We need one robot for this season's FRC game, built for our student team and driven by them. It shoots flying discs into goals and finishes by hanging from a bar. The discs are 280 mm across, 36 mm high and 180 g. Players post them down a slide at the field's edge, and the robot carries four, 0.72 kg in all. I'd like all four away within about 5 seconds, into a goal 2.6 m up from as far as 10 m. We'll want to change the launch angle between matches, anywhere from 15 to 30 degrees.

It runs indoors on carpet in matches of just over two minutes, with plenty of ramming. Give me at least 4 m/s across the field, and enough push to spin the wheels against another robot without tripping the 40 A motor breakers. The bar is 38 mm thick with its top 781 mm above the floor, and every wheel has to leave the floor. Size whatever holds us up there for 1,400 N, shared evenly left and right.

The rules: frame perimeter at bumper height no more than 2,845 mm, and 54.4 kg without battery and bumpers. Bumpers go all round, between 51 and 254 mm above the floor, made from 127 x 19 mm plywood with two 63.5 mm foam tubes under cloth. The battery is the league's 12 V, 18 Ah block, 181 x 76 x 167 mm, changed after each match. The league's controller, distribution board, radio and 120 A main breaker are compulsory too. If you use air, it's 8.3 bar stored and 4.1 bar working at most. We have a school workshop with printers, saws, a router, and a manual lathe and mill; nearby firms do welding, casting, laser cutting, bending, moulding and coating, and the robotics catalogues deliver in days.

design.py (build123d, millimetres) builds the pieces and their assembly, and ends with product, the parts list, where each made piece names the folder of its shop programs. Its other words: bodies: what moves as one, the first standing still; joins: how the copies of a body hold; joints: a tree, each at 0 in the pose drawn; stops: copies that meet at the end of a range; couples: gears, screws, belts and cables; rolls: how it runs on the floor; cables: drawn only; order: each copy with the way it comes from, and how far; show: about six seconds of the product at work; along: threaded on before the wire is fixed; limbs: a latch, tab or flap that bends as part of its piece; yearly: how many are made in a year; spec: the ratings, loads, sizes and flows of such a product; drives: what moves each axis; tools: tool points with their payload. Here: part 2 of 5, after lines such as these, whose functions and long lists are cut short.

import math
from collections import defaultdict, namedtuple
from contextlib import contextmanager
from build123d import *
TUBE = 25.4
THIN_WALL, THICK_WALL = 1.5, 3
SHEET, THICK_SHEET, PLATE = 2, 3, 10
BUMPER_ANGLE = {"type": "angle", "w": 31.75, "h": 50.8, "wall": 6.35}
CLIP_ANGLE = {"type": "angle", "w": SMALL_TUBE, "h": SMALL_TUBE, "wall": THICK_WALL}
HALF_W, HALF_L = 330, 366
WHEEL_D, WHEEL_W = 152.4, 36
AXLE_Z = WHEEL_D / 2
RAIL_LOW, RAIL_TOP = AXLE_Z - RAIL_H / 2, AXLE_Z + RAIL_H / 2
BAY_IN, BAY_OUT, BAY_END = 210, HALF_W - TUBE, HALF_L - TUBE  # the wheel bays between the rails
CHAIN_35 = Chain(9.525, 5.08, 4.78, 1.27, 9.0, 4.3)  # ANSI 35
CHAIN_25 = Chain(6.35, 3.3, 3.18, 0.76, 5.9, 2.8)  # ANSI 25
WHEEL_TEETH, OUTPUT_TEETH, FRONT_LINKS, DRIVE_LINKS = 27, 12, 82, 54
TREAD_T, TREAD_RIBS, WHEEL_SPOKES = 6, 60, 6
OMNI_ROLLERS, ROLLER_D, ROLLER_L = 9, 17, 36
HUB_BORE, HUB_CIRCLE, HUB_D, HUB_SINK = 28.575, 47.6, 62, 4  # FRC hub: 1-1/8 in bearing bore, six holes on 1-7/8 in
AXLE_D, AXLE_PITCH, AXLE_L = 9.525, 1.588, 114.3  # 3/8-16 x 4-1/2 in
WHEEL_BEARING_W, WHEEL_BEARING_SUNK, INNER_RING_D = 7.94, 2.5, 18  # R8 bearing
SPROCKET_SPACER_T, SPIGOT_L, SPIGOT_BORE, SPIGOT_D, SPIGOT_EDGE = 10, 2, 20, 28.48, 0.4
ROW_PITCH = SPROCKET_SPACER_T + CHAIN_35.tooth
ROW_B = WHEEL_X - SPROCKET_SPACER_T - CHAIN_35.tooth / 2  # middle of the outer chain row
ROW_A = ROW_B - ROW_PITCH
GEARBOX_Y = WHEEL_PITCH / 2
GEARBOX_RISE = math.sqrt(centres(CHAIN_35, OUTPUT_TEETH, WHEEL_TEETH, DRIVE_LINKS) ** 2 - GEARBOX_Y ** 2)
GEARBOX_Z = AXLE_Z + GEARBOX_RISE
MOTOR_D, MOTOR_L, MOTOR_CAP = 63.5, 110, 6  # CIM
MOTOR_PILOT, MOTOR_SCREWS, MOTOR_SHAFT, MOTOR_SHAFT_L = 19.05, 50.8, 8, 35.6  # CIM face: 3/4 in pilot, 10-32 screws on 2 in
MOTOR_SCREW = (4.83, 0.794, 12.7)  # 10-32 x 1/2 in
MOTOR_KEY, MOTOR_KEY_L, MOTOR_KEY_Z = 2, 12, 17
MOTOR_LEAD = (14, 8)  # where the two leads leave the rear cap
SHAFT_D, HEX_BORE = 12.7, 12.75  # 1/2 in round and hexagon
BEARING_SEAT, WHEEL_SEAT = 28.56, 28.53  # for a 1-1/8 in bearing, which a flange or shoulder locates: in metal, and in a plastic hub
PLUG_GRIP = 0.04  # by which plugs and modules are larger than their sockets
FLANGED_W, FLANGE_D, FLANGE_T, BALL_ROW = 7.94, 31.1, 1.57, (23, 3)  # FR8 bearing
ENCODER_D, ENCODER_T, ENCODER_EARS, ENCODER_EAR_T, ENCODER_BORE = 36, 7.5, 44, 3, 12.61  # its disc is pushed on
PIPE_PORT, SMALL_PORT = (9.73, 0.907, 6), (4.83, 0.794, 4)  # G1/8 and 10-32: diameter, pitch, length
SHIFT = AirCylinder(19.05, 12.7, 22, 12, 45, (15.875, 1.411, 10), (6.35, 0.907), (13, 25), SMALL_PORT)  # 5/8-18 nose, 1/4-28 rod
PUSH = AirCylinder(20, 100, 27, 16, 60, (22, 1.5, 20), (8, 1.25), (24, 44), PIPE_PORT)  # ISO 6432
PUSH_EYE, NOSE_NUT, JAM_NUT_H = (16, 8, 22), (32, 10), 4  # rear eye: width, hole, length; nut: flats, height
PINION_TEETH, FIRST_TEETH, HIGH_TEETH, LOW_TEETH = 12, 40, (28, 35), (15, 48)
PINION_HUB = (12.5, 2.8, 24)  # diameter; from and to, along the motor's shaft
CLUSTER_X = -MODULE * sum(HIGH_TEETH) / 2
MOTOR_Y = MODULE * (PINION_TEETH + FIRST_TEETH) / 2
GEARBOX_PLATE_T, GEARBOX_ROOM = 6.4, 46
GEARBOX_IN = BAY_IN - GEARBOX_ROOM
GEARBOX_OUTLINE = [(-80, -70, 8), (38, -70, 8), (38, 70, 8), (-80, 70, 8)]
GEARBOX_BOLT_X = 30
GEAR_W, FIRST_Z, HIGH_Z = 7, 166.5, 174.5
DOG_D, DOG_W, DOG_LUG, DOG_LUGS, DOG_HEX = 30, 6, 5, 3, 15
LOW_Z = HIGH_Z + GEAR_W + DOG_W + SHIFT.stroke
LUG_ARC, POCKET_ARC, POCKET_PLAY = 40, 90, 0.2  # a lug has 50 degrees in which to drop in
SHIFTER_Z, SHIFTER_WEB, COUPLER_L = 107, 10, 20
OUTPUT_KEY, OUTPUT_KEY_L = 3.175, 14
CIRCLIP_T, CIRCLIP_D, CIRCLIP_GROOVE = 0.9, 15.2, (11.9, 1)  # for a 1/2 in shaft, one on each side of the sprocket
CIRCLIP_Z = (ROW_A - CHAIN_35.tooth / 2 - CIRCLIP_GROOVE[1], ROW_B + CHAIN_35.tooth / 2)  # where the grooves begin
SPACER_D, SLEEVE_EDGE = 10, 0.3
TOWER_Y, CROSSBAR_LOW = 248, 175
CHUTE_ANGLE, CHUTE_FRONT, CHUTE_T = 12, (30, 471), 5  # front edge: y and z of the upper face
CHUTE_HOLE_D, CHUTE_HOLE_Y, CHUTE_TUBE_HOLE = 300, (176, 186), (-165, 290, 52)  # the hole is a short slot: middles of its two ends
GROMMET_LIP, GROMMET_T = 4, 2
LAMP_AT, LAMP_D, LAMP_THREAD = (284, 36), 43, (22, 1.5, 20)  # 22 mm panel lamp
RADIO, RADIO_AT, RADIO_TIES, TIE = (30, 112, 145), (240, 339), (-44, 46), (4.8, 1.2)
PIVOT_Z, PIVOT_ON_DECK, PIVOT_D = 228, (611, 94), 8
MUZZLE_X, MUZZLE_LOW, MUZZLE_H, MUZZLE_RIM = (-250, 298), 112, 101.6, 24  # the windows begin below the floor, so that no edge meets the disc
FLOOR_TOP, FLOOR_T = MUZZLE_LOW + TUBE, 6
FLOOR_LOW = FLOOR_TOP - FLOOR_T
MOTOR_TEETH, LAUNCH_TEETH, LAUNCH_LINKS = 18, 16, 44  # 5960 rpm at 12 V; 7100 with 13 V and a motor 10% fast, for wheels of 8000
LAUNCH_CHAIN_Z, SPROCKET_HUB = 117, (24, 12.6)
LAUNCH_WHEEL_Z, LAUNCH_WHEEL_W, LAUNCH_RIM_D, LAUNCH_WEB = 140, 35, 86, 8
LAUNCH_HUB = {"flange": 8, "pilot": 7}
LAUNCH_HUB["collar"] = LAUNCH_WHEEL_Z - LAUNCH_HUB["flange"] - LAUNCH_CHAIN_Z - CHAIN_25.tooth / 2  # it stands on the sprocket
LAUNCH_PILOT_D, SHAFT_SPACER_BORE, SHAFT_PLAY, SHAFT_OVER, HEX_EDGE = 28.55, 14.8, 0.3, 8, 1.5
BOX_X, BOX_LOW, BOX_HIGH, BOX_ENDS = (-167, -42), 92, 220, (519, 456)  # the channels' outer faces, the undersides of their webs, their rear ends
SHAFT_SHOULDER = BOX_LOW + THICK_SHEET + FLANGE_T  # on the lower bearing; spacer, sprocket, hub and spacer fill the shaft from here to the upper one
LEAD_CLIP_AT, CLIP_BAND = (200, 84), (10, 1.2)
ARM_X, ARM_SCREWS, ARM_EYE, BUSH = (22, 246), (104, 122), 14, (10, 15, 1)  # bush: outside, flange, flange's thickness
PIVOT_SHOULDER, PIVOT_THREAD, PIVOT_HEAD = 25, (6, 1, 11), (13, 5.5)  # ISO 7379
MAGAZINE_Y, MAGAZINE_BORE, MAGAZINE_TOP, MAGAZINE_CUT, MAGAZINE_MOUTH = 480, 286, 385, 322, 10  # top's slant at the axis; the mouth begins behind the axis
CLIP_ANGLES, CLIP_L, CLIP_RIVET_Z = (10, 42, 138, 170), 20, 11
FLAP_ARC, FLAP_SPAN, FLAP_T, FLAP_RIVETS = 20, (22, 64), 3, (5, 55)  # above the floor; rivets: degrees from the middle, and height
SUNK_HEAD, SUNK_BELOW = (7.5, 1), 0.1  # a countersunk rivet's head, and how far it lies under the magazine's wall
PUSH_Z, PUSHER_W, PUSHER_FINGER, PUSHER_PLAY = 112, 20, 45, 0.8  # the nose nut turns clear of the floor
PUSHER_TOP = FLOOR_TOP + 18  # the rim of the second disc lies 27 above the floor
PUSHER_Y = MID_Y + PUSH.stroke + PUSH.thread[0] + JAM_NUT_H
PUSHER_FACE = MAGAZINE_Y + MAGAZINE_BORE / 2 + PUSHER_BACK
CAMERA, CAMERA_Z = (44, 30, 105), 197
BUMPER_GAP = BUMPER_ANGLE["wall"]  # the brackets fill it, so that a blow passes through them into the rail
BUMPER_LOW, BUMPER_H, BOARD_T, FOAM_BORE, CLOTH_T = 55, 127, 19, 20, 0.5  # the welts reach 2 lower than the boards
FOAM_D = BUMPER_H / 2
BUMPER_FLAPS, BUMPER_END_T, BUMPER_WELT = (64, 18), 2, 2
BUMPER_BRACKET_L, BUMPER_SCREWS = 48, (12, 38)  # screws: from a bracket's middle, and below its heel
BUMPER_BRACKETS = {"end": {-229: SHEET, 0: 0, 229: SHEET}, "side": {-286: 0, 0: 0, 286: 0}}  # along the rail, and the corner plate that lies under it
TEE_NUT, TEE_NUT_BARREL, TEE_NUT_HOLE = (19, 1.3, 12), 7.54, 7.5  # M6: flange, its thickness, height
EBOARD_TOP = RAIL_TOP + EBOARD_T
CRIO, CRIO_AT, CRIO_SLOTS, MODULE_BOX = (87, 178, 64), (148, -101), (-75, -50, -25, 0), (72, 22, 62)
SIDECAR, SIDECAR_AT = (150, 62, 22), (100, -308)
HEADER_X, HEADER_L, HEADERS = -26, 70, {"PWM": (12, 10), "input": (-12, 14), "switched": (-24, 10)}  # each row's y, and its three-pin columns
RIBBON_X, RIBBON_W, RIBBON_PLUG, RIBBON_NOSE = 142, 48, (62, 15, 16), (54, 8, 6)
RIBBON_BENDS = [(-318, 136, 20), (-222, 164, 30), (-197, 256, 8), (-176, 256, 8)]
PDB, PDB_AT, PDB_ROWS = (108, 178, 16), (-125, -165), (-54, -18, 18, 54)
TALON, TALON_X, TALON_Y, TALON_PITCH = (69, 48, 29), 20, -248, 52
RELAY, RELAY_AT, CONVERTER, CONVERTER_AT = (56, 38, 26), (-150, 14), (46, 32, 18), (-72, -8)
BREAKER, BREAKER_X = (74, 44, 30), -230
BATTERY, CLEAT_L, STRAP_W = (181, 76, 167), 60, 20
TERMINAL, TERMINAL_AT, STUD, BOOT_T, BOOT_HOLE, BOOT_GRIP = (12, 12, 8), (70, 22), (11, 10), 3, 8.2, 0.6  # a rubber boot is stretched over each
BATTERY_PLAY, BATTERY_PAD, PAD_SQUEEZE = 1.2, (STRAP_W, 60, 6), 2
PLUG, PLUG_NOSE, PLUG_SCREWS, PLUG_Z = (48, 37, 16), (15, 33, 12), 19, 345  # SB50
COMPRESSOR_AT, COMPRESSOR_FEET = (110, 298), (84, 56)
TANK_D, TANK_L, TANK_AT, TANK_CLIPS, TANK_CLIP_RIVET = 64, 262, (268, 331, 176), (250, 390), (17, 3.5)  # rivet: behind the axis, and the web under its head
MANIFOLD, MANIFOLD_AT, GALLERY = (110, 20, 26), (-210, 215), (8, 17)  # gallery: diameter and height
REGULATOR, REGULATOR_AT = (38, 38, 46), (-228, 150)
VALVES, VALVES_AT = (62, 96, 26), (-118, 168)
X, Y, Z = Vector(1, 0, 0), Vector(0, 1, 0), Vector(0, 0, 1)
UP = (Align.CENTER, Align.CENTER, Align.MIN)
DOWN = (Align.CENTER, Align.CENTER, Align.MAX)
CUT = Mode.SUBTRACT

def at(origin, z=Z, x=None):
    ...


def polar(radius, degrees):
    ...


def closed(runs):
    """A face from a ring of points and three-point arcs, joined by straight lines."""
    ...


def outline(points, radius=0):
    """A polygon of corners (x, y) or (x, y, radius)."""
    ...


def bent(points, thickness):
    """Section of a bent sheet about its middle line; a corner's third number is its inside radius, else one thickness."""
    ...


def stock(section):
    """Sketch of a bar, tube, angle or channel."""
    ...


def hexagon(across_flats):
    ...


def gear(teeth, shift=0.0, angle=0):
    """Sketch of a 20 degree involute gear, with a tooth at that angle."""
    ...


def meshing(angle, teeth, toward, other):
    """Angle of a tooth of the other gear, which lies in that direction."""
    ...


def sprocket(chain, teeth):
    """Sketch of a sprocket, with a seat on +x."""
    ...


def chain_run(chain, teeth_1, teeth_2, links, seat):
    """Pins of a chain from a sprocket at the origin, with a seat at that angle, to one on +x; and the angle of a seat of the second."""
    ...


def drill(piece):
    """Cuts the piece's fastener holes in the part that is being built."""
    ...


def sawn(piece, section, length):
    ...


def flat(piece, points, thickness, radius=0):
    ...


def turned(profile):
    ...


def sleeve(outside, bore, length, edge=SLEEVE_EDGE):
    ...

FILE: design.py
def make_lower_shaft_spacer():
    return sleeve(INNER_RING_D, SHAFT_SPACER_BORE, LAUNCH_CHAIN_Z - SPROCKET_HUB[1] - SHAFT_SHOULDER)


def make_upper_shaft_spacer():
    return sleeve(INNER_RING_D, SHAFT_SPACER_BORE, BOX_HIGH - FLANGE_T - SHAFT_PLAY - LAUNCH_WHEEL_Z - LAUNCH_HUB["pilot"])


def make_launch_hub():
    with BuildPart() as hub:
        Cylinder(HUB_D / 2, LAUNCH_HUB["flange"], align=DOWN)
        Cylinder(SPROCKET_HUB[0] / 2, LAUNCH_HUB["flange"] + LAUNCH_HUB["collar"], align=DOWN)
        Cylinder(LAUNCH_PILOT_D / 2, LAUNCH_HUB["pilot"], align=UP)
        ends = hub.edges().filter_by(GeomType.CIRCLE).group_by(Axis.Z)
        chamfer(ends[0] + ends[-1], SPIGOT_EDGE)
        extrude(hexagon(HEX_BORE), amount=sum(LAUNCH_HUB.values()), both=True, mode=CUT)
        drill("Launch hub")
    return hub.part


def make_disc_flap():  # rubber that hangs in the magazine's mouth: the lowest disc passes it with about 3 N, so only when it is pushed
    with BuildPart() as flap:
        with BuildSketch(Plane.XZ.rotated((0, 0, -90 - FLAP_ARC / 2))):
            with Locations((MAGAZINE_BORE / 2 + SHEET, FLAP_SPAN[0])):
                Rectangle(FLAP_T, FLAP_SPAN[1] - FLAP_SPAN[0], align=Align.MIN)
        revolve(axis=Axis.Z, revolution_arc=FLAP_ARC)
        drill("Disc flap")
    return flap.part


def make_magazine_clip():
    return sawn("Magazine clip", CLIP_ANGLE, CLIP_L)


def make_pusher():  # its back is a ramp that begins below the floor's face, and lifts the next disc on the way home
    face, under, top = PUSHER_FACE - PUSHER_Y, FLOOR_LOW - 2 * PUSHER_PLAY - PUSH_Z, PUSHER_TOP - PUSH_Z
    back = face + PUSHER_FINGER
    return flat("Pusher", [(0, -9), (back, -9, 4), (back, FLOOR_TOP - 2 - PUSH_Z, 3), (face + 8, top, 3), (face, top, 2), (face, under, 3.5), (0, under)], PUSHER_W)


# ================================================================ made pieces: bumpers. x points outward from the board's back, y up, z along
BUMPER_HALF = {"end": HALF_W + BUMPER_GAP, "side": HALF_L + BUMPER_GAP}
BUMPER_BOARD = {"type": "rect", "w": BOARD_T, "h": BUMPER_H}
FOAM_TUBE = {"type": "tube", "d": FOAM_D, "wall": (FOAM_D - FOAM_BORE) / 2}


def mitre_reach(kind, x):
    """Half the length of a bumper at x, short of its end panel."""
    return BUMPER_HALF[kind] + x - (BUMPER_END_T + 0.1) * math.sqrt(2)


def mitred(piece, section, kind, x):
    """A length of bumper whose section's origin lies at x, cut at 45 degrees for the end panels."""
    half = mitre_reach(kind, x)
    with BuildPart() as part:
        extrude(section, amount=half + BUMPER_H, both=True)
        for way in (1, -1):
            split(bisect_by=Plane(origin=(0, 0, way * half), z_dir=(-1, 0, way)), keep=Keep.BOTTOM)
        drill(piece)
    return part.part


def cover(kind):
    """Cloth that is wrapped round foam and board, and ends in two flaps on the board's back."""
    top, front = BUMPER_H / 2, BOARD_T + FOAM_D
    with BuildPart() as filling:
        add(mitred(None, outline([(0, top, CLOTH_T), (front, top, FOAM_D / 2), (front, -top, FOAM_D / 2), (0, -top, CLOTH_T)]), kind, 0))
        with Locations((0, (BUMPER_FLAPS[1] - BUMPER_FLAPS[0]) / 2)):
            Box(2, BUMPER_H - sum(BUMPER_FLAPS), 4 * HALF_L, mode=CUT)
    wrapped = [face for face in filling.faces() if abs(face.normal_at().Z) < 0.1 and not (0.4 < face.center().X < 1.1 and abs(face.center().Y) < top - 1)]
    with BuildPart() as cloth:
        add(Solid.thicken(Shell(wrapped), CLOTH_T))
        with Locations(*((0, RAIL_TOP + BUMPER_GAP - BUMPER_LOW - top, z) for z in BUMPER_BRACKETS[kind])):  # the lower flap is notched for the brackets
            Box(2, BUMPER_ANGLE["h"] + 1, BUMPER_BRACKET_L + 2, align=(Align.CENTER, Align.MAX, Align.CENTER), mode=CUT)
    return cloth.part


def make_end_board():
    return mitred("End board", stock(BUMPER_BOARD), "end", BOARD_T / 2)


def make_side_board():
    return mitred("Side board", stock(BUMPER_BOARD), "side", BOARD_T / 2)


def make_end_foam():
    return mitred("End foam", stock(FOAM_TUBE), "end", BOARD_T + FOAM_D / 2)


def make_side_foam():
    return mitred("Side foam", stock(FOAM_TUBE), "side", BOARD_T + FOAM_D / 2)


def make_end_cover():
    return cover("end")


def make_side_cover():
    return cover("side")


def make_bumper_end():
    back, front, top = -CLOTH_T * math.sqrt(2), (BOARD_T + FOAM_D + BUMPER_WELT) * math.sqrt(2), BUMPER_H / 2 + BUMPER_WELT
    return flat("Bumper end", [(back, -top, 2), (front, -top, 28), (front, top, 28), (back, top, 2)], BUMPER_END_T)


def make_bumper_bracket():
    return sawn("Bumper bracket", BUMPER_ANGLE, BUMPER_BRACKET_L)


# ================================================================ bought pieces: fasteners
PITCH = {3: 0.5, 4: 0.7, 5: 0.8, 6: 1, 8: 1.25}
CLEARANCE = {3: 3.4, 4: 4.5, 5: 5.5, 6: 6.6, 8: 9}
FLATS = {4: 7, 5: 8, 6: 10, 8: 13}
CAP_HEAD = {3: 5.5, 4: 7, 5: 8.5, 6: 10, 8: 13}
BUTTON_HEAD = {3: (5.7, 1.65), 4: (7.6, 2.2), 5: (9.5, 2.75), 6: (10.5, 3.3), 8: (14, 4.4)}
HEX_HEAD = {5: 3.5, 6: 4}
LOCKNUT_H = {4: (3.2, 5), 5: (4.7, 6.2), 6: (5.2, 7)}
WASHERS = {"Washer M4": (12, 4.3, 1), "Washer M5": (15, 5.3, 1), "Washer M6": (18, 6.4, 1.6), "Spring washer": (11.8, 6.1, 1.6)}
RIVET_D, STEEL_RIVET_D = 4, 4.8
RIVETS = {(RIVET_D, 5): "Rivet", (RIVET_D, 6.5): "Long rivet",  # by diameter and grip
          (STEEL_RIVET_D, 3.5): "Short steel rivet", (STEEL_RIVET_D, 5): "Steel rivet", (STEEL_RIVET_D, 6): "Long steel rivet"}
SUNK_RIVETS = {5: "Countersunk rivet", 6: "Long countersunk rivet"}  # by grip
RivetNut = namedtuple("RivetNut", "hole wall behind thread")
RIVET_NUTS = {3: RivetNut(5, THIN_WALL, 6.4, 3.7), 4: RivetNut(6, THIN_WALL, 8.8, 4.8), 5: RivetNut(7, THICK_WALL, 9.8, 5.5), 8: RivetNut(11, THICK_WALL, 13.5, 9)}


def shank(d, length):
    return [(d / 2, 0), (d / 2, 0.1 * d - length), (0.4 * d, -length), (0, -length)]


def socket_screw(d, length, head, top):
    with BuildPart() as screw:
        revolve(Plane.XZ * outline([(0, top), *head, *shank(d, length)]), axis=Axis.Z)
        extrude(Plane.XY.offset(top) * hexagon(0.62 * d), amount=-0.35 * d, mode=CUT)
    return screw.part


def make_cap_screw(d, length, head=None):
    r = (head or CAP_HEAD[d]) / 2
    return socket_screw(d, length, [(r - 0.08 * d, d), (r, 0.92 * d), (r, 0)], d)


def make_button_screw(d, length):
    r, h = BUTTON_HEAD[d][0] / 2, BUTTON_HEAD[d][1]
    return socket_screw(d, length, [(0.42 * r, h), (0.8 * r, 0.62 * h), (r, 0.15 * h), (r, 0)], h)


def make_countersunk_screw(d, length):
    with BuildPart() as screw:
        revolve(Plane.XZ * outline([(0, 0), (1.12 * d, 0), (d / 2, -0.62 * d), *shank(d, length)[1:]]), axis=Axis.Z)
        extrude(hexagon(0.6 * d), amount=-0.35 * d, mode=CUT)
    return screw.part


def make_hex_bolt(d, length, flats=None, height=None):
    with BuildPart() as bolt:
        revolve(Plane.XZ * outline([(0, 0), *shank(d, length)]), axis=Axis.Z)
        extrude(hexagon(flats or FLATS[d]), amount=height or HEX_HEAD[d])
    return bolt.part


def make_set_screw(d, length):
    with BuildPart() as screw:
        revolve(Plane.XZ * outline([(0, 0), *shank(d, length)]), axis=Axis.Z)
        extrude(hexagon(d / 2), amount=-0.4 * d, mode=CUT)
    return screw.part


def pointed_screw(d, length, head):
    with BuildPart() as screw:
        revolve(Plane.XZ * outline([*head, (d / 2, 0.8 * d - length), (0.1 * d, -length), (0, -length)]), axis=Axis.Z)
        with Locations((0, 0, head[0][1])):
            Box(d, 0.2 * d, 0.3 * d, align=DOWN, mode=CUT)
            Box(0.2 * d, d, 0.3 * d, align=DOWN, mode=CUT)
    return screw.part


def make_tapping_screw(d, length):
    return pointed_screw(d, length, [(0, 0.83 * d), (0.62 * d, 0.83 * d), (0.95 * d, 0.48 * d), (0.95 * d, 0), (d / 2, 0)])


def nut(d, flats, hex_h, height):
    with BuildPart() as part:
        extrude(hexagon(flats), amount=hex_h)
        Cylinder(0.46 * flats, height, align=UP)
        Hole(d / 2)
    return part.part


def make_locknut(d):
    return nut(d, FLATS[d], *LOCKNUT_H[d])


def make_jam_nut():
    return nut(PUSH.rod[0], FLATS[PUSH.rod[0]], JAM_NUT_H, JAM_NUT_H)


def make_nose_nut():
    return nut(PUSH.nose[0], *NOSE_NUT, NOSE_NUT[1])


def make_axle_nut():
    return nut(AXLE_D, 14.3, 8.5, 11.5)


def make_axle_bolt():
    return make_cap_screw(AXLE_D, AXLE_L, 14.3)


def make_motor_screw():
    return make_cap_screw(MOTOR_SCREW[0], MOTOR_SCREW[2], 7.9)


def make_motor_bolt():
    return make_hex_bolt(MOTOR_SCREW[0], MOTOR_SCREW[2], 7.9, 3)


def make_pivot_screw():
    (d, _, length), (head, top), r = PIVOT_THREAD, PIVOT_HEAD, PIVOT_D / 2
    with BuildPart() as screw:
        tail = [(x, z - PIVOT_SHOULDER) for x, z in shank(d, length)]
        revolve(Plane.XZ * outline([(0, top), (head / 2 - 0.5, top), (head / 2, top - 0.5), (head / 2, 0), (r, 0), (r, -PIVOT_SHOULDER), *tail]), axis=Axis.Z)
        extrude(Plane.XY.offset(top) * hexagon(r), amount=-0.6 * top, mode=CUT)
    return screw.part


def make_washer(name):
    return sleeve(*WASHERS[name], 0.2)


def rivet_tail(d, grip):
    return [(r * d, z * d - grip) for r, z in ((0.5, 0), (0.725, -0.075), (0.725, -0.5), (0.5, -1), (0, -1))]


def make_rivet(d, grip):
    head = [(0, 0.12), (0.3, 0.12), (0.3, 0.42), (0.7, 0.34), (1.05, 0.15), (1.05, 0), (0.5, 0)]  # in diameters
    return turned([(r * d, z * d) for r, z in head] + rivet_tail(d, grip))


def make_countersunk_rivet(grip):
    return turned([(0, -SUNK_BELOW), (SUNK_HEAD[0] / 2, -SUNK_BELOW), (RIVET_D / 2, -SUNK_BELOW - SUNK_HEAD[1]), *rivet_tail(RIVET_D, grip)])


def make_tee_nut():
    flange, t, height = TEE_NUT
    with BuildPart() as part:
        Cylinder(flange / 2, t, align=UP)
        with Locations((0, 0, t)):
            Cylinder(TEE_NUT_BARREL / 2, height, align=DOWN)
        Hole(3)
    return part.part


def make_circlip():
    with BuildPart() as ring:
        with BuildSketch():
            with Locations((0, 0.3)):
                Circle(CIRCLIP_D / 2)
            with Locations((0, -CIRCLIP_D / 2)), GridLocations(6, 0, 2, 1):
                Circle(1.7)  # lugs for the pliers
                Circle(0.6, mode=CUT)
            Circle(CIRCLIP_GROOVE[0] / 2, mode=CUT)
            Rectangle(2.4, CIRCLIP_D, align=(Align.CENTER, Align.MAX), mode=CUT)
        extrude(amount=CIRCLIP_T)
    return ring.part


def make_rivet_nut(d):  # as set, with its small head flush in a countersink
    hole, wall, behind, thread = RIVET_NUTS[d]
    body, neck, collar = hole / 2 - 0.05, 0.6 * d, 0.675 * hole
    outside = [(body + 0.5, 0), (body, -0.5), (body, -wall), (collar, -wall), (collar, -wall - 1), (body, -wall - 1), (body, -behind)]
    return turned([(neck, 0), *outside, (d / 2, -behind), (d / 2, thread - behind), (neck, thread - behind)])


def clip_screw(d):
    """From the axis of a P-clip for that cable to its screw."""
    return d / 2 + 8


def make_cable_clip(d):
    width, t = CLIP_BAND
    with BuildPart() as clip:
        with BuildSketch(Plane.XZ):
            Rectangle(clip_screw(d) + 5, 2 * t, align=Align.MIN)
            with Locations((0, d / 2 + t)):
                Circle(d / 2 + t)
                Circle(d / 2, mode=CUT)
        extrude(amount=width / 2, both=True)
        drill(f"Cable clip {d}")
    return clip.part


def make_grommet():
    r, lip, t = CHUTE_TUBE_HOLE[2] / 2, GROMMET_LIP, GROMMET_T
    return turned([(r - lip, t, 1.5), (r + lip, t, 1), (r + lip, 0), (r, 0), (r, -CHUTE_T), (r + lip, -CHUTE_T), (r + lip, -CHUTE_T - t, 1),
            (r - lip, -CHUTE_T - t, 1.5)])


def make_staple():
    with BuildPart() as staple:
        extrude(Plane.XZ * bent([(-5.4, -7.4), (-5.4, 0.3, 0.2), (5.4, 0.3, 0.2), (5.4, -7.4)], 0.6), amount=0.375, both=True)
    return staple.part


def make_motor_key():
    with BuildPart() as key:
        Box(MOTOR_KEY, MOTOR_KEY, MOTOR_KEY_L)
    return key.part


def make_output_key():
    with BuildPart() as key:
        Box(OUTPUT_KEY, OUTPUT_KEY, OUTPUT_KEY_L)
    return key.part


def make_pivot_bush():
    bore = PIVOT_D / 2 + 0.03
    return turned([(bore, -BUSH[2]), (BUSH[1] / 2, -BUSH[2]), (BUSH[1] / 2, 0), (BUSH[0] / 2 + 0.02, 0), (BUSH[0] / 2 + 0.02, PLATE - 0.5),
            (BUSH[0] / 2 - 0.3, PLATE), (bore, PLATE)])


# ================================================================ bought pieces: bearings, wheels, chains
def make_wheel_bearing_outer():
    return sleeve(HUB_BORE, INNER_RING_D + 0.2, WHEEL_BEARING_W)


def make_wheel_bearing_inner():
    return sleeve(INNER_RING_D, SHAFT_D, WHEEL_BEARING_W, 0.1)


def make_flanged_bearing_outer():
    body = FLANGE_T - FLANGED_W
    return turned([(9.1, body), (HUB_BORE / 2 - 0.3, body), (HUB_BORE / 2, body + 0.3), (HUB_BORE / 2, 0), (FLANGE_D / 2, 0), (FLANGE_D / 2, FLANGE_T),
            (9.1, FLANGE_T)])


def make_flanged_bearing_inner():
    return turned([(SHAFT_D / 2, FLANGE_T - FLANGED_W), (9, FLANGE_T - FLANGED_W), (9, FLANGE_T), (SHAFT_D / 2, FLANGE_T)])


def ball_row(play):
    return Pos(0, 0, FLANGE_T - FLANGED_W / 2) * Cylinder(BALL_ROW[0] / 2 + play, BALL_ROW[1] + 2 * play, mode=Mode.PRIVATE)


def make_hexagon_bearing_outer():
    with BuildPart() as ring:
        add(make_flanged_bearing_outer())
        add(ball_row(0.1), mode=CUT)
    return ring.part


def make_hexagon_bearing_inner():
    with BuildPart() as ring:
        add([make_flanged_bearing_inner(), ball_row(0)])
        extrude(hexagon(HEX_BORE), amount=FLANGED_W, both=True, mode=CUT)
    return ring.part


def wheel_centre():
    """Cuts the bearing seats, the bore and the six counterbored holes of a drive wheel."""
    Cylinder(WHEEL_SEAT / 2, WHEEL_BEARING_SUNK + WHEEL_BEARING_W, align=UP, mode=CUT)
    Cylinder(SPIGOT_BORE / 2, WHEEL_W, align=UP, mode=CUT)
    with Locations((0, 0, WHEEL_W)):
        Cylinder(WHEEL_SEAT / 2, WHEEL_BEARING_W, align=DOWN, mode=CUT)
        with PolarLocations(HUB_CIRCLE / 2, 6):
            Cylinder(CLEARANCE[5] / 2, WHEEL_W, align=DOWN, mode=CUT)
            Cylinder(4.7, HUB_SINK, align=DOWN, mode=CUT)


def make_traction_wheel():
    rim = WHEEL_D / 2 - TREAD_T
    with BuildPart() as wheel:
        with BuildSketch():
            Circle(rim)
            Circle(rim - 7, mode=CUT)
            Circle(HUB_D / 2)
        extrude(amount=WHEEL_W)
        with BuildSketch(Plane.XY.offset(5)), PolarLocations((rim + HUB_D / 2) / 2 - 3, WHEEL_SPOKES):
            Rectangle(rim - HUB_D / 2, 9)
        extrude(amount=WHEEL_W - 10)
        wheel_centre()
    return wheel.part


def make_tread():
    with BuildPart() as tread:
        with BuildSketch():
            Circle(WHEEL_D / 2)
            Circle(WHEEL_D / 2 - TREAD_T, mode=CUT)
            with PolarLocations(WHEEL_D / 2, TREAD_RIBS):
                Rectangle(2.4, 1.6, mode=CUT)
        extrude(amount=WHEEL_W)
    return tread.part


def roller_places():
    return [Location((0, 0, WHEEL_W * (1 + 2 * row) / 4), (0, 0, 360 * (k + row / 2) / OMNI_ROLLERS)) * Location(((WHEEL_D - ROLLER_D) / 2, 0, 0),
            (90, 0, 0)) for row in (0, 1) for k in range(OMNI_ROLLERS)]


def make_omni_wheel():
    with BuildPart() as wheel:
        with Locations((0, 0, WHEEL_W / 4), (0, 0, 3 * WHEEL_W / 4)):
            Cylinder(WHEEL_D / 2 - 3.5, 9)
        Cylinder(HUB_D / 2, WHEEL_W, align=UP)
        with Locations(*roller_places()):
            Box(ROLLER_D + 2, 10, ROLLER_L, mode=CUT)
        wheel_centre()
    return wheel.part


def make_omni_rollers():
    end = math.sqrt(WHEEL_D ** 2 - ROLLER_L ** 2) / 2 - (WHEEL_D - ROLLER_D) / 2
    half = ROLLER_L / 2
    with BuildPart() as roller:
        revolve(Plane.XZ * closed([(Vector(0, -half),), (Vector(end, -half), Vector(ROLLER_D / 2, 0), Vector(end, half)), (Vector(0, half),)]), axis=Axis.Z)
    return Part([roller.solid().moved(place) for place in roller_places()])


def make_launch_wheel():
    with BuildPart() as wheel:
        Cylinder(LAUNCH_RIM_D / 2, LAUNCH_WHEEL_W, align=UP)
        with Locations((0, 0, LAUNCH_WEB)):
            Cylinder(LAUNCH_RIM_D / 2 - 5, LAUNCH_WHEEL_W, align=UP, mode=CUT)
        Hole(HUB_BORE / 2)
        with PolarLocations(HUB_CIRCLE / 2, 6):
            Hole(CLEARANCE[5] / 2)
    return wheel.part


def make_launch_tyre():
    return turned([(LAUNCH_RIM_D / 2, 0), (WHEEL_D / 2, 0, 4), (WHEEL_D / 2, LAUNCH_WHEEL_W, 4), (LAUNCH_RIM_D / 2, LAUNCH_WHEEL_W)])


def make_wheel_sprocket():
    with BuildPart() as part:
        extrude(sprocket(CHAIN_35, WHEEL_TEETH), amount=CHAIN_35.tooth / 2, both=True)
        Hole(HUB_BORE / 2)
        with PolarLocations(HUB_CIRCLE / 2, 6):
            Hole(CLEARANCE[5] / 2)
    return part.part


def keyed_bore(d, key):
    Hole(d / 2 + 0.01)
    with Locations((d / 2, 0)):
        Box(key + 0.2, key, 100, mode=CUT)


def make_output_sprocket():
    with BuildPart() as part:
        for row in (-ROW_PITCH / 2, ROW_PITCH / 2):
            extrude(Plane.XY.offset(row) * sprocket(CHAIN_35, OUTPUT_TEETH), amount=CHAIN_35.tooth / 2, both=True)
        Cylinder(SPROCKET_HUB[0] / 2, ROW_PITCH)
        keyed_bore(SHAFT_D, OUTPUT_KEY)
        drill("Output sprocket")
    return part.part


def make_motor_sprocket():
    with BuildPart() as part:
        extrude(sprocket(CHAIN_25, MOTOR_TEETH), amount=CHAIN_25.tooth / 2, both=True)
        Cylinder(SPROCKET_HUB[0] / 2, SPROCKET_HUB[1], align=DOWN)
        keyed_bore(MOTOR_SHAFT, MOTOR_KEY)
        drill("Motor sprocket")
    return part.part


def make_launch_sprocket():
    with BuildPart() as part:
        extrude(sprocket(CHAIN_25, LAUNCH_TEETH), amount=CHAIN_25.tooth / 2, both=True)
        Cylinder(SPROCKET_HUB[0] / 2, SPROCKET_HUB[1], align=DOWN)
        extrude(hexagon(HEX_BORE), amount=SPROCKET_HUB[1], both=True, mode=CUT)
        drill("Launch sprocket")
    return part.part


def roller_chain(chain, pins):
    """Inner and outer links in turn, from pin to pin."""
    links = []
    for inside, d in ((chain.inside, chain.bush), (chain.inside + 2 * chain.plate + 0.1, 0.7 * chain.bush)):
        with BuildPart() as link:
            with BuildSketch(Plane.XY.offset(inside / 2), Plane.XY.offset(-inside / 2 - chain.plate)):
                SlotCenterToCenter(chain.pitch, chain.height)
            extrude(amount=chain.plate)
            with GridLocations(chain.pitch, 0, 2, 1):
                Cylinder(d / 2, inside + 2 * chain.plate + (0 if d == chain.bush else 1.5))
                if d == chain.bush:
                    Hole(0.7 * d / 2 + 0.06)
        links.append(link.solid())
    return Part([links[k % 2].moved(at((a + b) / 2, Z, b - a)) for k, (a, b) in enumerate(zip(pins, pins[1:] + pins[:1]))])


CHAIN_SLOPE = math.degrees(math.atan2(GEARBOX_RISE, GEARBOX_Y))
CHAIN_WAYS = {"middle": 180 + CHAIN_SLOPE, "rear": -CHAIN_SLOPE, "front": 180}  # from its driving sprocket, measured from +y toward +z
CHAIN_PINS, WHEEL_ANGLE = {}, {}  # each wheel stands so that its teeth lie in the chain
for wheel, teeth, links in (("middle", OUTPUT_TEETH, DRIVE_LINKS), ("rear", OUTPUT_TEETH, DRIVE_LINKS), ("front", WHEEL_TEETH, FRONT_LINKS)):
    CHAIN_PINS[wheel], seat = chain_run(CHAIN_35, teeth, WHEEL_TEETH, links, (WHEEL_ANGLE["middle"] if wheel == "front" else 0) - CHAIN_WAYS[wheel])
    WHEEL_ANGLE[wheel] = seat + CHAIN_WAYS[wheel]
CHAIN_PINS["launch"], LAUNCH_MOTOR_ANGLE = chain_run(CHAIN_25, LAUNCH_TEETH, MOTOR_TEETH, LAUNCH_LINKS, -90)


def make_front_chain():
    return roller_chain(CHAIN_35, CHAIN_PINS["front"])


def make_middle_chain():
    return roller_chain(CHAIN_35, CHAIN_PINS["middle"])


def make_rear_chain():
    return roller_chain(CHAIN_35, CHAIN_PINS["rear"])


def make_launch_chain():
    return roller_chain(CHAIN_25, CHAIN_PINS["launch"])


# ================================================================ bought pieces: motor, gearbox, encoder, cylinders
def make_motor_can():
    with BuildPart() as can:
        with Locations((0, 0, -MOTOR_L / 2)):
            Cylinder(MOTOR_D / 2, MOTOR_L - 2 * MOTOR_CAP)
            Cylinder(MOTOR_D / 2 - 2.5, MOTOR_L, mode=CUT)
            with BuildSketch(Plane.XY.offset(-MOTOR_L / 2)):
                Circle(MOTOR_D / 2 - 2)
                Circle(22, mode=CUT)
                Rectangle(MOTOR_D, 20, mode=CUT)
        extrude(amount=28, both=True)  # two magnets
    return can.part


def make_motor_front_cap():
    with BuildPart() as cap:
        Cylinder(MOTOR_D / 2, MOTOR_CAP, align=DOWN)
        chamfer(cap.edges().group_by(Axis.Z)[-1], 0.8)
        Cylinder(MOTOR_D / 2 - 2.5, MOTOR_CAP + 7, align=DOWN)
        Cylinder(MOTOR_PILOT / 2, 2.5, align=UP)
        Hole(MOTOR_SHAFT / 2 + 0.03)
        with GridLocations(MOTOR_SCREWS, 0, 2, 1):
            Cylinder(MOTOR_SCREW[0] / 2, 12, align=DOWN, mode=CUT)
    return cap.part


def make_motor_rear_cap():
    with BuildPart() as cap:
        Cylinder(MOTOR_D / 2, MOTOR_CAP, align=UP)
        chamfer(cap.edges().group_by(Axis.Z)[0], 2)
        Cylinder(9, 3, align=DOWN)
        Cylinder(MOTOR_SHAFT / 2 + 0.03, MOTOR_CAP, align=UP, mode=CUT)
        with Locations((MOTOR_LEAD[0], 0, 0)), GridLocations(0, 2 * MOTOR_LEAD[1], 1, 2):
            Cylinder(3.5, 2, align=DOWN)  # grommets of the leads
        with GridLocations(0, MOTOR_SCREWS, 1, 2):
            Cylinder(3.5, 1.5, align=DOWN)  # heads of the tie bolts
    return cap.part


def make_motor_armature():
    r, back = MOTOR_SHAFT / 2, -MOTOR_L + 0.3
    with BuildPart() as armature:
        steps = [(r, back), (r, back + 6), (11, back + 6), (11, -92), (18, -90), (21.4, -80), (21.4, -28), (18, -17), (6, -17), (6, -13.2), (r, -13.2),
                (r, MOTOR_SHAFT_L - 0.5), (r - 0.5, MOTOR_SHAFT_L)]
        revolve(Plane.XZ * outline([(0, back), *steps, (0, MOTOR_SHAFT_L)]), axis=Axis.Z)
        with Locations((r, 0, MOTOR_KEY_Z)):
            Box(MOTOR_KEY, MOTOR_KEY, MOTOR_KEY_L, mode=CUT)
    return armature.part


def make_pinion():
    with BuildPart() as pinion:
        extrude(Plane.XY.offset(FIRST_Z - 0.5 - GEARBOX_IN + GEARBOX_PLATE_T) * gear(PINION_TEETH, 0.3), amount=GEAR_W + 1)
        with Locations((0, 0, PINION_HUB[1])):
            Cylinder(PINION_HUB[0] / 2, PINION_HUB[2] - PINION_HUB[1], align=UP)
        keyed_bore(MOTOR_SHAFT, MOTOR_KEY)
    return pinion.part


def make_push_on_ring():
    return sleeve(PINION_HUB[0], MOTOR_SHAFT - 0.08, 0.8, 0.1)


def make_gearbox_motor_plate():
    reach = GEARBOX_IN - SHIFTER_Z
    with BuildPart() as plate:
        extrude(outline(GEARBOX_OUTLINE), amount=-GEARBOX_PLATE_T)
        Cylinder(17, reach, align=DOWN)  # carries the shift cylinder
        Cylinder(HUB_BORE / 2, reach - SHIFTER_WEB, align=DOWN, mode=CUT)
        with Locations((0, 0, -reach / 2)):
            Box(40, 18, reach - 22, mode=CUT)
        with Locations((CLUSTER_X, 0)):
            Hole(HUB_BORE / 2)
            with GridLocations(0, 2 * MOTOR_Y, 1, 2):
                Hole(MOTOR_PILOT / 2 + 0.05)
        drill("Gearbox motor plate")
    return plate.part

def make_gearbox_output_plate():
    foot = AXLE_Z - GEARBOX_Z - 14
    with BuildPart() as plate:
        extrude(outline([GEARBOX_OUTLINE[0], (-GEARBOX_BOLT_X - 12, GEARBOX_OUTLINE[0][1] - 4, 8), (-GEARBOX_BOLT_X - 12, foot, 8),
                (GEARBOX_OUTLINE[1][0], foot, 8), *GEARBOX_OUTLINE[2:]]), amount=GEARBOX_PLATE_T)
        with Locations((0, 0), (CLUSTER_X, 0)):
            Hole(HUB_BORE / 2)
        with Locations((CLUSTER_X, 0)), GridLocations(MOTOR_SCREWS, 2 * MOTOR_Y, 2, 2):
            Hole(4.5)  # for the key on the motor screws
        drill("Gearbox output plate")
    return plate.part


def make_gearbox_spacer():
    return sleeve(SPACER_D, CLEARANCE[5], GEARBOX_ROOM)


FIRST_ANGLE = 0


def make_cluster_gear():
    with BuildPart() as cluster:
        with Locations((0, 0, GEARBOX_ROOM / 2)):
            Cylinder(SHAFT_D / 2, GEARBOX_ROOM + 2 * GEARBOX_PLATE_T - 1)
            Cylinder(7.5, GEARBOX_ROOM - 2 * FLANGE_T)
        extrude(Plane.XY.offset(FIRST_Z - GEARBOX_IN) * gear(FIRST_TEETH, -0.3, FIRST_ANGLE), amount=GEAR_W)
        extrude(Plane.XY.offset(HIGH_Z - GEARBOX_IN) * gear(HIGH_TEETH[0], 0, meshing(0, HIGH_TEETH[1], 180, HIGH_TEETH[0])), amount=GEAR_W)
        extrude(Plane.XY.offset(LOW_Z - GEARBOX_IN) * gear(LOW_TEETH[0], 0.2, meshing(0, LOW_TEETH[1], 180, LOW_TEETH[0])), amount=GEAR_W)
    return cluster.part


def dog_lugs(arc, play=0):
    with BuildSketch() as lugs:
        Circle(DOG_D / 2 + play)
        Circle(DOG_D / 2 - 5 - play, mode=CUT)
        add([outline([(0, 0), polar(DOG_D, middle - arc / 2), polar(DOG_D, middle + arc / 2)]) for middle in range(0, 360, 360 // DOG_LUGS)], mode=Mode.INTERSECT)
    return lugs.sketch


def dog_gear(teeth, shift, pockets):
    with BuildPart() as part:
        extrude(gear(teeth, shift), amount=GEAR_W)
        extrude(Plane.XY.offset(pockets) * dog_lugs(POCKET_ARC, POCKET_PLAY), amount=DOG_LUG + POCKET_PLAY, mode=CUT)
        Hole(SHAFT_D / 2 + 0.03)
    return part.part


def make_high_gear():
    return dog_gear(HIGH_TEETH[1], 0, GEAR_W - DOG_LUG - POCKET_PLAY)


def make_low_gear():
    return dog_gear(LOW_TEETH[1], -0.2, 0)


def make_output_shaft():
    r, z = SHAFT_D / 2, lambda place: place - GEARBOX_IN
    low, end = z(LOW_Z + GEAR_W + 0.1), z(CIRCLIP_Z[1] + 3)
    with BuildPart() as shaft:
        steps = [(r, -GEARBOX_PLATE_T), (r, FLANGE_T), (8, FLANGE_T), (8, z(HIGH_Z - 0.1)), (r, z(HIGH_Z - 0.1)), (r, low), (8, low),
                (8, GEARBOX_ROOM - FLANGE_T), (r, GEARBOX_ROOM - FLANGE_T), (r, end - 0.5), (r - 0.5, end)]
        revolve(Plane.XZ * outline([(3.2, -GEARBOX_PLATE_T), *steps, (0, end), (0, low), (3.2, low)]), axis=Axis.Z)
        extrude(Plane.XY.offset(z(HIGH_Z + GEAR_W + 0.1)) * hexagon(DOG_HEX), amount=DOG_W + SHIFT.stroke - 0.2)
        Cylinder(3.2, low, align=UP, mode=CUT)
        with BuildSketch(Plane.XZ), Locations((0, z(LOW_Z - (DOG_W + SHIFT.stroke) / 2))):
            SlotCenterToCenter(SHIFT.stroke + 0.4, 3.3, rotation=90)  # for the dog's pin
        extrude(amount=DOG_HEX, both=True, mode=CUT)
        with Locations((r, 0, z((ROW_A + ROW_B) / 2))):
            Box(OUTPUT_KEY, OUTPUT_KEY, OUTPUT_KEY_L, mode=CUT)
        with BuildSketch(Plane.XZ), Locations(*((CIRCLIP_GROOVE[0] / 2, z(place)) for place in CIRCLIP_Z)):
            Rectangle(r, CIRCLIP_GROOVE[1], align=Align.MIN)
        revolve(axis=Axis.Z, mode=CUT)
    return shaft.part


COUPLER_Z = SHIFTER_Z + SHIFT.stroke + SHIFT.thread[0] + 2


def make_dog():
    """The dog, pinned to the rod that runs through the output shaft to the coupler."""
    head = COUPLER_Z + COUPLER_L - 7 - (LOW_Z - DOG_W / 2)
    with BuildPart() as dog:
        Cylinder(DOG_D / 2, DOG_W)
        extrude(dog_lugs(LUG_ARC), amount=DOG_W / 2 + DOG_LUG, both=True)
        extrude(hexagon(DOG_HEX + 0.1), amount=DOG_W, both=True, mode=CUT)
        Cylinder(1.5, DOG_HEX + 4, rotation=(90, 0, 0))
        with Locations((0, 0, head)):
            Cylinder(3.1, 4 - head, align=UP)
            Cylinder(5.5, 4, align=UP)
    return dog.part


def make_shift_coupler():
    top = COUPLER_L
    return turned([(SHIFT.rod[0] / 2, 0), (8, 0), (8, top), (3.2, top), (3.2, top - 2.95), (5.6, top - 2.95), (5.6, top - 7.05), (0, top - 7.05), (0, 11.5),
            (SHIFT.rod[0] / 2, 11.5)])


def make_encoder():
    with BuildPart() as encoder:
        Cylinder(ENCODER_D / 2, ENCODER_T, align=UP)
        with BuildSketch():
            SlotCenterToCenter(ENCODER_EARS, 8)
        extrude(amount=ENCODER_EAR_T)
        with Locations((0, ENCODER_D / 2, 0)):
            Box(12, 8, ENCODER_T, align=UP)  # plug
        Cylinder(HUB_BORE / 2 + 0.3, 3.6, align=UP, mode=CUT)
        Hole(8.5)
        drill("Encoder")
    return encoder.part


def make_encoder_disc():
    return turned([(ENCODER_BORE / 2, 3.8), (8.4, 3.8), (8.4, ENCODER_T), (ENCODER_BORE / 2, ENCODER_T)])


def air_cylinder(piece, size):
    cap, long, back, nose = size.cap / 2, size.cap_l, -size.stroke - size.dead, size.nose
    barrel, rod, bore = size.bore / 2 + 0.65, size.rod[0] / 2 + 0.05, size.bore / 2
    with BuildPart() as body:
        outside = [(nose[0] / 2 - 0.8, nose[2]), (nose[0] / 2, nose[2] - 0.8), (nose[0] / 2, 0), (cap, 0), (cap, -long), (barrel, -long), (barrel, back + long),
                (cap, back + long), (cap, back + 1), (cap - 1, back)]
        revolve(Plane.XZ * outline([(rod, nose[2]), *outside, (0, back), (0, back + long), (bore, back + long), (bore, -long), (rod, -long)]), axis=Axis.Z)
        drill(piece)
    return body.part


def piston_rod(size):
    back, face, r, tip = size.cap_l - size.stroke - size.dead, -size.cap_l - size.stroke, size.rod[0] / 2, size.thread[1]
    return turned([(0, back), (size.bore / 2 - 0.05, back), (size.bore / 2 - 0.05, face), (r, face), (r, tip - 0.6), (r - 0.6, tip), (0, tip)])


def make_shift_cylinder():
    return air_cylinder("Shift cylinder", SHIFT)


def make_shift_rod():
    return piston_rod(SHIFT)


def make_push_cylinder():
    width, pin, length = PUSH_EYE
    with BuildPart() as body:
        add(air_cylinder("Push cylinder", PUSH))
        with BuildSketch(Plane.XY.offset(-PUSH.stroke - PUSH.dead)):
            Circle(PUSH.nose[0] / 2)
            Rectangle(PUSH.cap, width, mode=Mode.INTERSECT)
        extrude(amount=-length)
        with Locations((0, 0, -PUSH.stroke - PUSH.dead - length / 2)):
            Cylinder(pin / 2, width, rotation=(90, 0, 0), mode=CUT)
    return body.part


def make_push_rod():
    return piston_rod(PUSH)


# ================================================================ bought pieces: air
FITTING_H = 17
ELBOW_MOUTH = (19, 0, 12)


def push_fitting(thread, length, flats):
    with BuildPart() as fitting:
        revolve(Plane.XZ * outline([(0, FITTING_H), (5.5, FITTING_H), (5.5, FITTING_H - 2), (4.5, FITTING_H - 2), (4.5, FITTING_H - 3), (5.5, FITTING_H - 3),
                (5.5, 0), *shank(thread, length)]), axis=Axis.Z)
        extrude(hexagon(flats), amount=6)
        Hole(1.2)
        with Locations((0, 0, FITTING_H)):
            Cylinder(3.2, 12, align=DOWN, mode=CUT)  # 1/4 in tube
    return fitting.part


def make_cylinder_fitting():
    return push_fitting(SMALL_PORT[0], SMALL_PORT[2], 11.2)


def make_air_fitting():
    return push_fitting(PIPE_PORT[0], PIPE_PORT[2], 13)


def make_air_elbow():
    reach, _, height = ELBOW_MOUTH
    with BuildPart() as elbow:
        revolve(Plane.XZ * outline([(0, height + 6), (6, height + 6, 2), (6, 0), *shank(PIPE_PORT[0], PIPE_PORT[2])]), axis=Axis.Z)
        extrude(hexagon(13), amount=5)
        with Locations(at(ELBOW_MOUTH, X)):
            Cylinder(5.5, reach, align=DOWN)
            Cylinder(3.2, 12, align=DOWN, mode=CUT)  # 1/4 in tube
            Cylinder(1.5, reach, align=DOWN, mode=CUT)
        with Locations((0, 0, height + 2)):
            Cylinder(2, height + 2 + PIPE_PORT[2], align=DOWN, mode=CUT)
    return elbow.part


def pipe_part(profile):
    """A valve, switch or gauge on a G1/8 stub with a hexagon."""
    with BuildPart() as part:
        revolve(Plane.XZ * outline([*profile, (5, 6), (5, 0), *shank(PIPE_PORT[0], PIPE_PORT[2])]), axis=Axis.Z)
        extrude(hexagon(14), amount=6)
    return part.part


def make_gauge():
    return pipe_part([(0, 27), (18, 27), (18, 30), (20, 30), (20, 12), (5, 10)])


def make_pressure_switch():
    with BuildPart() as switch:
        add(pipe_part([(0, 52), (13, 52), (13, 14), (5, 10)]))
        with Locations((0, 0, 52)), GridLocations(12, 0, 2, 1):
            Cylinder(3, 5, align=UP)
    return switch.part


def make_vent_valve():
    with BuildPart() as valve:
        add(pipe_part([(0, 34), (7, 34), (7, 6)]))
        with Locations((0, -9, 20)):
            Box(5, 6, 24)  # handle
    return valve.part


def make_relief_valve():
    return pipe_part([(0, 26), (5, 26), (7, 22), (7, 6)])


def make_air_manifold():
    with BuildPart() as manifold:
        Box(*MANIFOLD, align=UP)
        fillet(manifold.edges().filter_by(Axis.Z), 2)
        with Locations((0, 0, GALLERY[1])):
            Cylinder(GALLERY[0] / 2, MANIFOLD[0] - 16, rotation=(0, 90, 0), mode=CUT)
        drill("Air manifold")
    return manifold.part


def make_regulator():
    with BuildPart() as regulator:
        Box(*REGULATOR, align=UP)
        fillet(regulator.edges().filter_by(Axis.Z), 5)
        Cylinder(12, REGULATOR[2] + 10, align=UP)
        with Locations((0, 0, REGULATOR[2] + 10)):
            Cone(15, 13, 20, align=UP)  # knob
        drill("Regulator")
    return regulator.part


def make_valve_block():
    with BuildPart() as valves:
        Box(*VALVES, align=UP)
        with Locations((0, 0, VALVES[2])):
            Box(2, VALVES[1], 12, align=DOWN, mode=CUT)  # between the two valves
        drill("Valve block")
    return valves.part


def make_valve_coil():
    with BuildPart() as coil:
        Box(24, 30, 34, align=UP)
        fillet(coil.edges().filter_by(Axis.Y), 3)
        with Locations((0, 0, 34)):
            Box(16, 16, 16, align=UP)  # plug
    return coil.part


def make_air_tank():
    r = TANK_D / 2
    with BuildPart() as tank:
        revolve(Plane.XZ * outline([(0, -8), (9, -8), (9, 0), (r, 0, 10), (r, TANK_L, 10), (9, TANK_L), (9, TANK_L + 8), (0, TANK_L + 8)]), axis=Axis.Z)
        revolve(Plane.XZ * outline([(0, 5), (r - 5, 5, 5), (r - 5, TANK_L - 5, 5), (0, TANK_L - 5)]), axis=Axis.Z, mode=CUT)
        Hole(2.5)
        drill("Air tank")
    return tank.part


def make_tank_clip():
    post = BAY_OUT - TANK_AT[0]
    with BuildPart() as clip:
        with BuildSketch():
            Circle(TANK_D / 2 + 3)
            add(outline([(post - 6, -8), (post, -8), (post, TANK_CLIP_RIVET[0] + 9), (post - 6, TANK_CLIP_RIVET[0] + 9)]))
            Circle(TANK_D / 2, mode=CUT)
            add(outline([(0, 0), polar(TANK_D, 125), polar(TANK_D, 235)]), mode=CUT)
        extrude(amount=8, both=True)
        drill("Tank clip")
    return clip.part


def make_compressor():
    with BuildPart() as compressor:
        Box(COMPRESSOR_FEET[0] + 14, COMPRESSOR_FEET[1] + 14, 4, align=UP)
        Box(60, 30, 14, align=UP)
        with Locations((-20, 0, 32)):
            Cylinder(21, 84, rotation=(0, 90, 0))  # motor
        with Locations((42, 0, 32)):
            Cylinder(22, 42, rotation=(0, 90, 0))  # crankcase
            Cylinder(15, 50, align=UP)
        with Locations(*((42, 0, z) for z in range(58, 80, 5))):
            Box(40, 40, 2, align=UP)  # fins
        with Locations((42, 0, 80)):
            Box(42, 42, 22, align=UP)  # head
        drill("Compressor")
    return compressor.part


# ================================================================ bought pieces: electrics
def make_controller():
    with BuildPart() as crio:
        Box(*CRIO, align=UP)
        Box(40, CRIO[1] + 28, 3, align=UP)  # mounting lugs
        with Locations(*((0, y, CRIO[2]) for y in CRIO_SLOTS)):
            Box(MODULE_BOX[0], MODULE_BOX[1] - PLUG_GRIP, CRIO[2] - 8, align=DOWN, mode=CUT)
        with Locations(*((side * CRIO[0] / 2, y, CRIO[2] / 2) for y in CRIO_SLOTS for side in (1, -1))):
            Box(6, 15, CRIO[2] - 14, mode=CUT)
        with Locations((-12, 36, CRIO[2])):
            Box(16, 14, 12, align=DOWN, mode=CUT)  # Ethernet
        with Locations((24, 66, CRIO[2])):
            Box(12, 20, 8, align=UP)  # 24 V plug
        drill("Controller")
    return crio.part


def make_digital_module():
    with BuildPart() as module:
        Box(*MODULE_BOX, align=UP)
        with Locations((RIBBON_X - CRIO_AT[0], 0, MODULE_BOX[2])):
            Box(*RIBBON_NOSE, align=DOWN, mode=CUT)
    return module.part


def make_io_module():
    with BuildPart() as module:
        Box(*MODULE_BOX, align=UP)
        with Locations((0, 0, MODULE_BOX[2])):
            Box(50, 12, 6, align=UP)
    return module.part


def make_breakout():
    with BuildPart() as breakout:
        Box(66, 21, 2, align=UP)
        Box(54, 16, 5, align=DOWN)
        Box(50, 12 - PLUG_GRIP, 5, align=DOWN, mode=CUT)  # socket for the module
        with Locations((-20, 0, 2)):
            Box(20, 16, 18, align=UP)  # power plug
        with Locations((14, 0, 2)), GridLocations(9, 0, 4, 1):
            Box(3, 10, 8, align=UP)  # pin headers
    return breakout.part


def make_sidecar():
    with BuildPart() as sidecar:
        Box(SIDECAR[0], SIDECAR[1], 4, align=UP)
        Box(SIDECAR[0] - 24, SIDECAR[1], SIDECAR[2] - 8, align=UP)
        with Locations((RIBBON_X - SIDECAR_AT[0], RIBBON_BENDS[0][0] - SIDECAR_AT[1])):
            Box(RIBBON_PLUG[0], RIBBON_PLUG[1], SIDECAR[2], align=UP)
            with Locations((0, 0, SIDECAR[2])):
                Box(*RIBBON_NOSE, align=DOWN, mode=CUT)
        with Locations(*((HEADER_X, y) for y, _ in HEADERS.values())):
            Box(HEADER_L, 9, SIDECAR[2], align=UP)
        drill("Sidecar")
    return sidecar.part


RIBBON_ENDS = [(RIBBON_BENDS[0][0], RAIL_LOW + SIDECAR[2]), (CRIO_AT[1] + CRIO_SLOTS[0], EBOARD_TOP + CRIO[2] + 8)]


def make_ribbon_cable():
    y0, z0 = RIBBON_ENDS[0]
    with BuildPart() as ribbon:
        extrude(Plane.YZ * bent([(y - y0, z - z0, *r) for y, z, *r in (RIBBON_ENDS[0], *RIBBON_BENDS, RIBBON_ENDS[1])], 1), amount=RIBBON_W / 2, both=True)
        with Locations(*((0, y - y0, z - z0) for y, z in RIBBON_ENDS)):
            Box(*RIBBON_PLUG, align=UP)
            Box(RIBBON_NOSE[0], RIBBON_NOSE[1] + PLUG_GRIP, RIBBON_NOSE[2], align=DOWN)
    return ribbon.part


def make_distribution_board():
    with BuildPart() as board:
        Box(*PDB, align=UP)
        fillet(board.edges().filter_by(Axis.Z), 6)
        with Locations(*((side * 42, y, PDB[2]) for y in PDB_ROWS for side in (1, -1))):
            Box(20, 26, 20, align=UP)  # spring terminals
        with Locations((0, -PDB[1] / 2 + 9, PDB[2])):
            Box(76, 12, 12, align=UP)  # 24 V, 12 V and 20 A outputs
        with Locations((0, PDB[1] / 2 - 10, PDB[2])), GridLocations(26, 0, 2, 1):
            Cylinder(STUD[0] / 2, STUD[1], align=UP)  # battery studs
        with Locations(*((side * 17, y, PDB[2]) for y in PDB_ROWS for side in (1, -1))):
            Box(22, 2, 12, align=DOWN, mode=CUT)
        drill("Distribution board")
    return board.part


def make_branch_breaker():
    with BuildPart() as breaker:
        Box(28, 10, 26, align=UP)
        fillet(breaker.edges().group_by(Axis.Z)[-1], 1.5)
        Box(22, 2 + PLUG_GRIP, 11, align=DOWN)
    return breaker.part


def make_motor_controller():
    with BuildPart() as talon:
        Box(TALON[0], TALON[1], 3, align=UP)
        Box(TALON[0] - 26, TALON[1], TALON[2], align=UP)
        with Locations((0, 0, TALON[2])), GridLocations(0, 6, 1, 7):
            Box(TALON[0], 3.4, 11, align=DOWN, mode=CUT)  # fins
        Box(TALON[0], 26, 11, align=UP)
        with Locations((0, 0, 11)), GridLocations(TALON[0] - 13, 14, 2, 2):
            Cylinder(3.5, 3, align=UP)  # screw terminals
        drill("Motor controller")
    return talon.part


def lugged_box(piece, size):
    with BuildPart() as part:
        Box(*size, align=UP)
        fillet(part.edges().filter_by(Axis.Z), 3)
        Box(size[0] + 24, 14, 3, align=UP)
        drill(piece)
    return part.part


def make_relay():
    return lugged_box("Relay", RELAY)


def make_converter():
    return lugged_box("Converter", CONVERTER)


def make_main_breaker():
    with BuildPart() as breaker:
        Box(BREAKER[0], BREAKER[1], 6, align=UP)
        Box(BREAKER[0] - 28, BREAKER[1], BREAKER[2], align=UP)
        fillet(breaker.edges().filter_by(Axis.Z), 3)
        with Locations((0, 12, BREAKER[2])), GridLocations(28, 0, 2, 1):
            Cylinder(STUD[0] / 2, STUD[1], align=UP)  # studs
        drill("Main breaker")
    return breaker.part


def make_stop_button():
    return turned([(0, 0), (6, 0), (6, 7, 2), (0, 7)])


def make_battery():
    with BuildPart() as battery:
        Box(*BATTERY, align=UP)
        fillet(battery.edges().group_by(Axis.Z)[-1], 3)
        with Locations((0, TERMINAL_AT[1], BATTERY[2])), GridLocations(2 * TERMINAL_AT[0], 0, 2, 1):
            Box(*TERMINAL, align=UP)
    return battery.part


def make_terminal_boot():
    with BuildPart() as boot:
        Box(TERMINAL[0] + 2 * BOOT_T, TERMINAL[1] + 2 * BOOT_T, TERMINAL[2] + BOOT_T, align=UP)
        fillet(boot.edges().group_by(Axis.Z)[-1], 2)
        Box(TERMINAL[0] - BOOT_GRIP, TERMINAL[1] - BOOT_GRIP, TERMINAL[2], align=UP, mode=CUT)
        Hole(BOOT_HOLE / 2)
    return boot.part


def make_stud_boot():
    r, top = (STUD[0] - BOOT_GRIP) / 2, STUD[1]
    return turned([(r, 0), (r + BOOT_T, 0), (r + BOOT_T, top + BOOT_T, 2), (BOOT_HOLE / 2, top + BOOT_T), (BOOT_HOLE / 2, top), (r, top)])


def make_battery_pad():
    with BuildPart() as pad:
        Box(*BATTERY_PAD, align=DOWN)
    return pad.part


def make_battery_socket():
    with BuildPart() as socket:
        Box(*PLUG, align=UP)
        fillet(socket.edges().filter_by(Axis.X), 1.5)
        with Locations(((PLUG[0] - PLUG_NOSE[0]) / 2, 0, PLUG[2] / 2)):
            Box(*PLUG_NOSE, mode=CUT)
        drill("Battery socket")
    return socket.part


def make_battery_plug():
    with BuildPart() as plug:
        Box(PLUG[0] - PLUG_NOSE[0], PLUG[1], PLUG[2], align=(Align.MIN, Align.CENTER, Align.CENTER))
        fillet(plug.edges().filter_by(Axis.X), 1.5)
        Box(PLUG_NOSE[0], PLUG_NOSE[1], PLUG_NOSE[2] + PLUG_GRIP, align=(Align.MAX, Align.CENTER, Align.CENTER))
    return plug.part


def make_radio():
    with BuildPart() as radio:
        Box(*RADIO)
        fillet(radio.edges().filter_by(Axis.Z), 4)
        with Locations((0, -RADIO[1] / 2, 0)):
            Box(18, 6, RADIO[2] - 8, mode=CUT)
        with Locations((0, 0, RADIO[2] / 2)):
            Box(RADIO[0] - 6, RADIO[1] - 8, 4, mode=CUT)
    return radio.part


def make_radio_panels():
    with BuildPart() as panels:
        with Locations((0, 2 - RADIO[1] / 2, 0)):
            Box(18, 2, RADIO[2] - 8)
        with Locations(*((0, 1 - RADIO[1] / 2, z) for z in (-52, -34, -16, 2))):
            Box(12, 2, 14, mode=CUT)  # Ethernet sockets
        with Locations((0, 0, RADIO[2] / 2 - 1)):
            Box(RADIO[0] - 6, RADIO[1] - 8, 2)
    return panels.part


def make_radio_tie():
    near, far, post = RADIO[1] / 2, RADIO[0] / 2, TOWER_Y - RADIO_AT[0]
    with BuildPart() as tie:
        with BuildSketch():
            inside = outline([(far, -near, 3), (far, near, 3), (-far - 2, near, 3), (-far - TUBE, post + TUBE / 2), (-far - TUBE, post - TUBE / 2),
                    (-far - 2, -near, 3)])
            add(inside)
            offset(amount=TIE[1])
            add(inside, mode=CUT)
            with Locations((-far - TUBE - 3, post)):
                Rectangle(6, 8)  # head
        extrude(amount=TIE[0] / 2, both=True)
    return tie.part


def make_lamp_base():
    r, tail = LAMP_THREAD[0] / 2, -LAMP_THREAD[2]
    return turned([(0, 20), (LAMP_D / 2 - 3, 20), (LAMP_D / 2 - 3, 24), (LAMP_D / 2, 24), (LAMP_D / 2, 5), (LAMP_D / 2 - 5, 0), (r, 0), (r, tail),
            (r - 1.5, tail), (r - 1.5, tail - 18), (0, tail - 18)])


def make_lamp_dome():
    with BuildPart() as dome:
        revolve(Plane.XZ * outline([(0, -4), (LAMP_D / 2 - 2.96, -4), (LAMP_D / 2 - 2.96, 0), (LAMP_D / 2 - 1, 0), (LAMP_D / 2 - 2, 26, 16), (0, 26)]), axis=Axis.Z)
    return dome.part


def make_lamp_nut():
    return nut(LAMP_THREAD[0], 28, 7, 7)


def make_camera():
    with BuildPart() as camera:
        Box(*CAMERA)
        fillet(camera.edges().filter_by(Axis.Y), 3)
        with Locations(at((4, -CAMERA[1] / 2, MUZZLE_LOW + MUZZLE_H / 2 - CAMERA_Z), -Y)):
            Cylinder(13, 6, align=UP)
            with Locations((0, 0, 6)):
                Cylinder(8, 2, align=DOWN, mode=CUT)  # lens
        drill("Camera")
    return camera.part
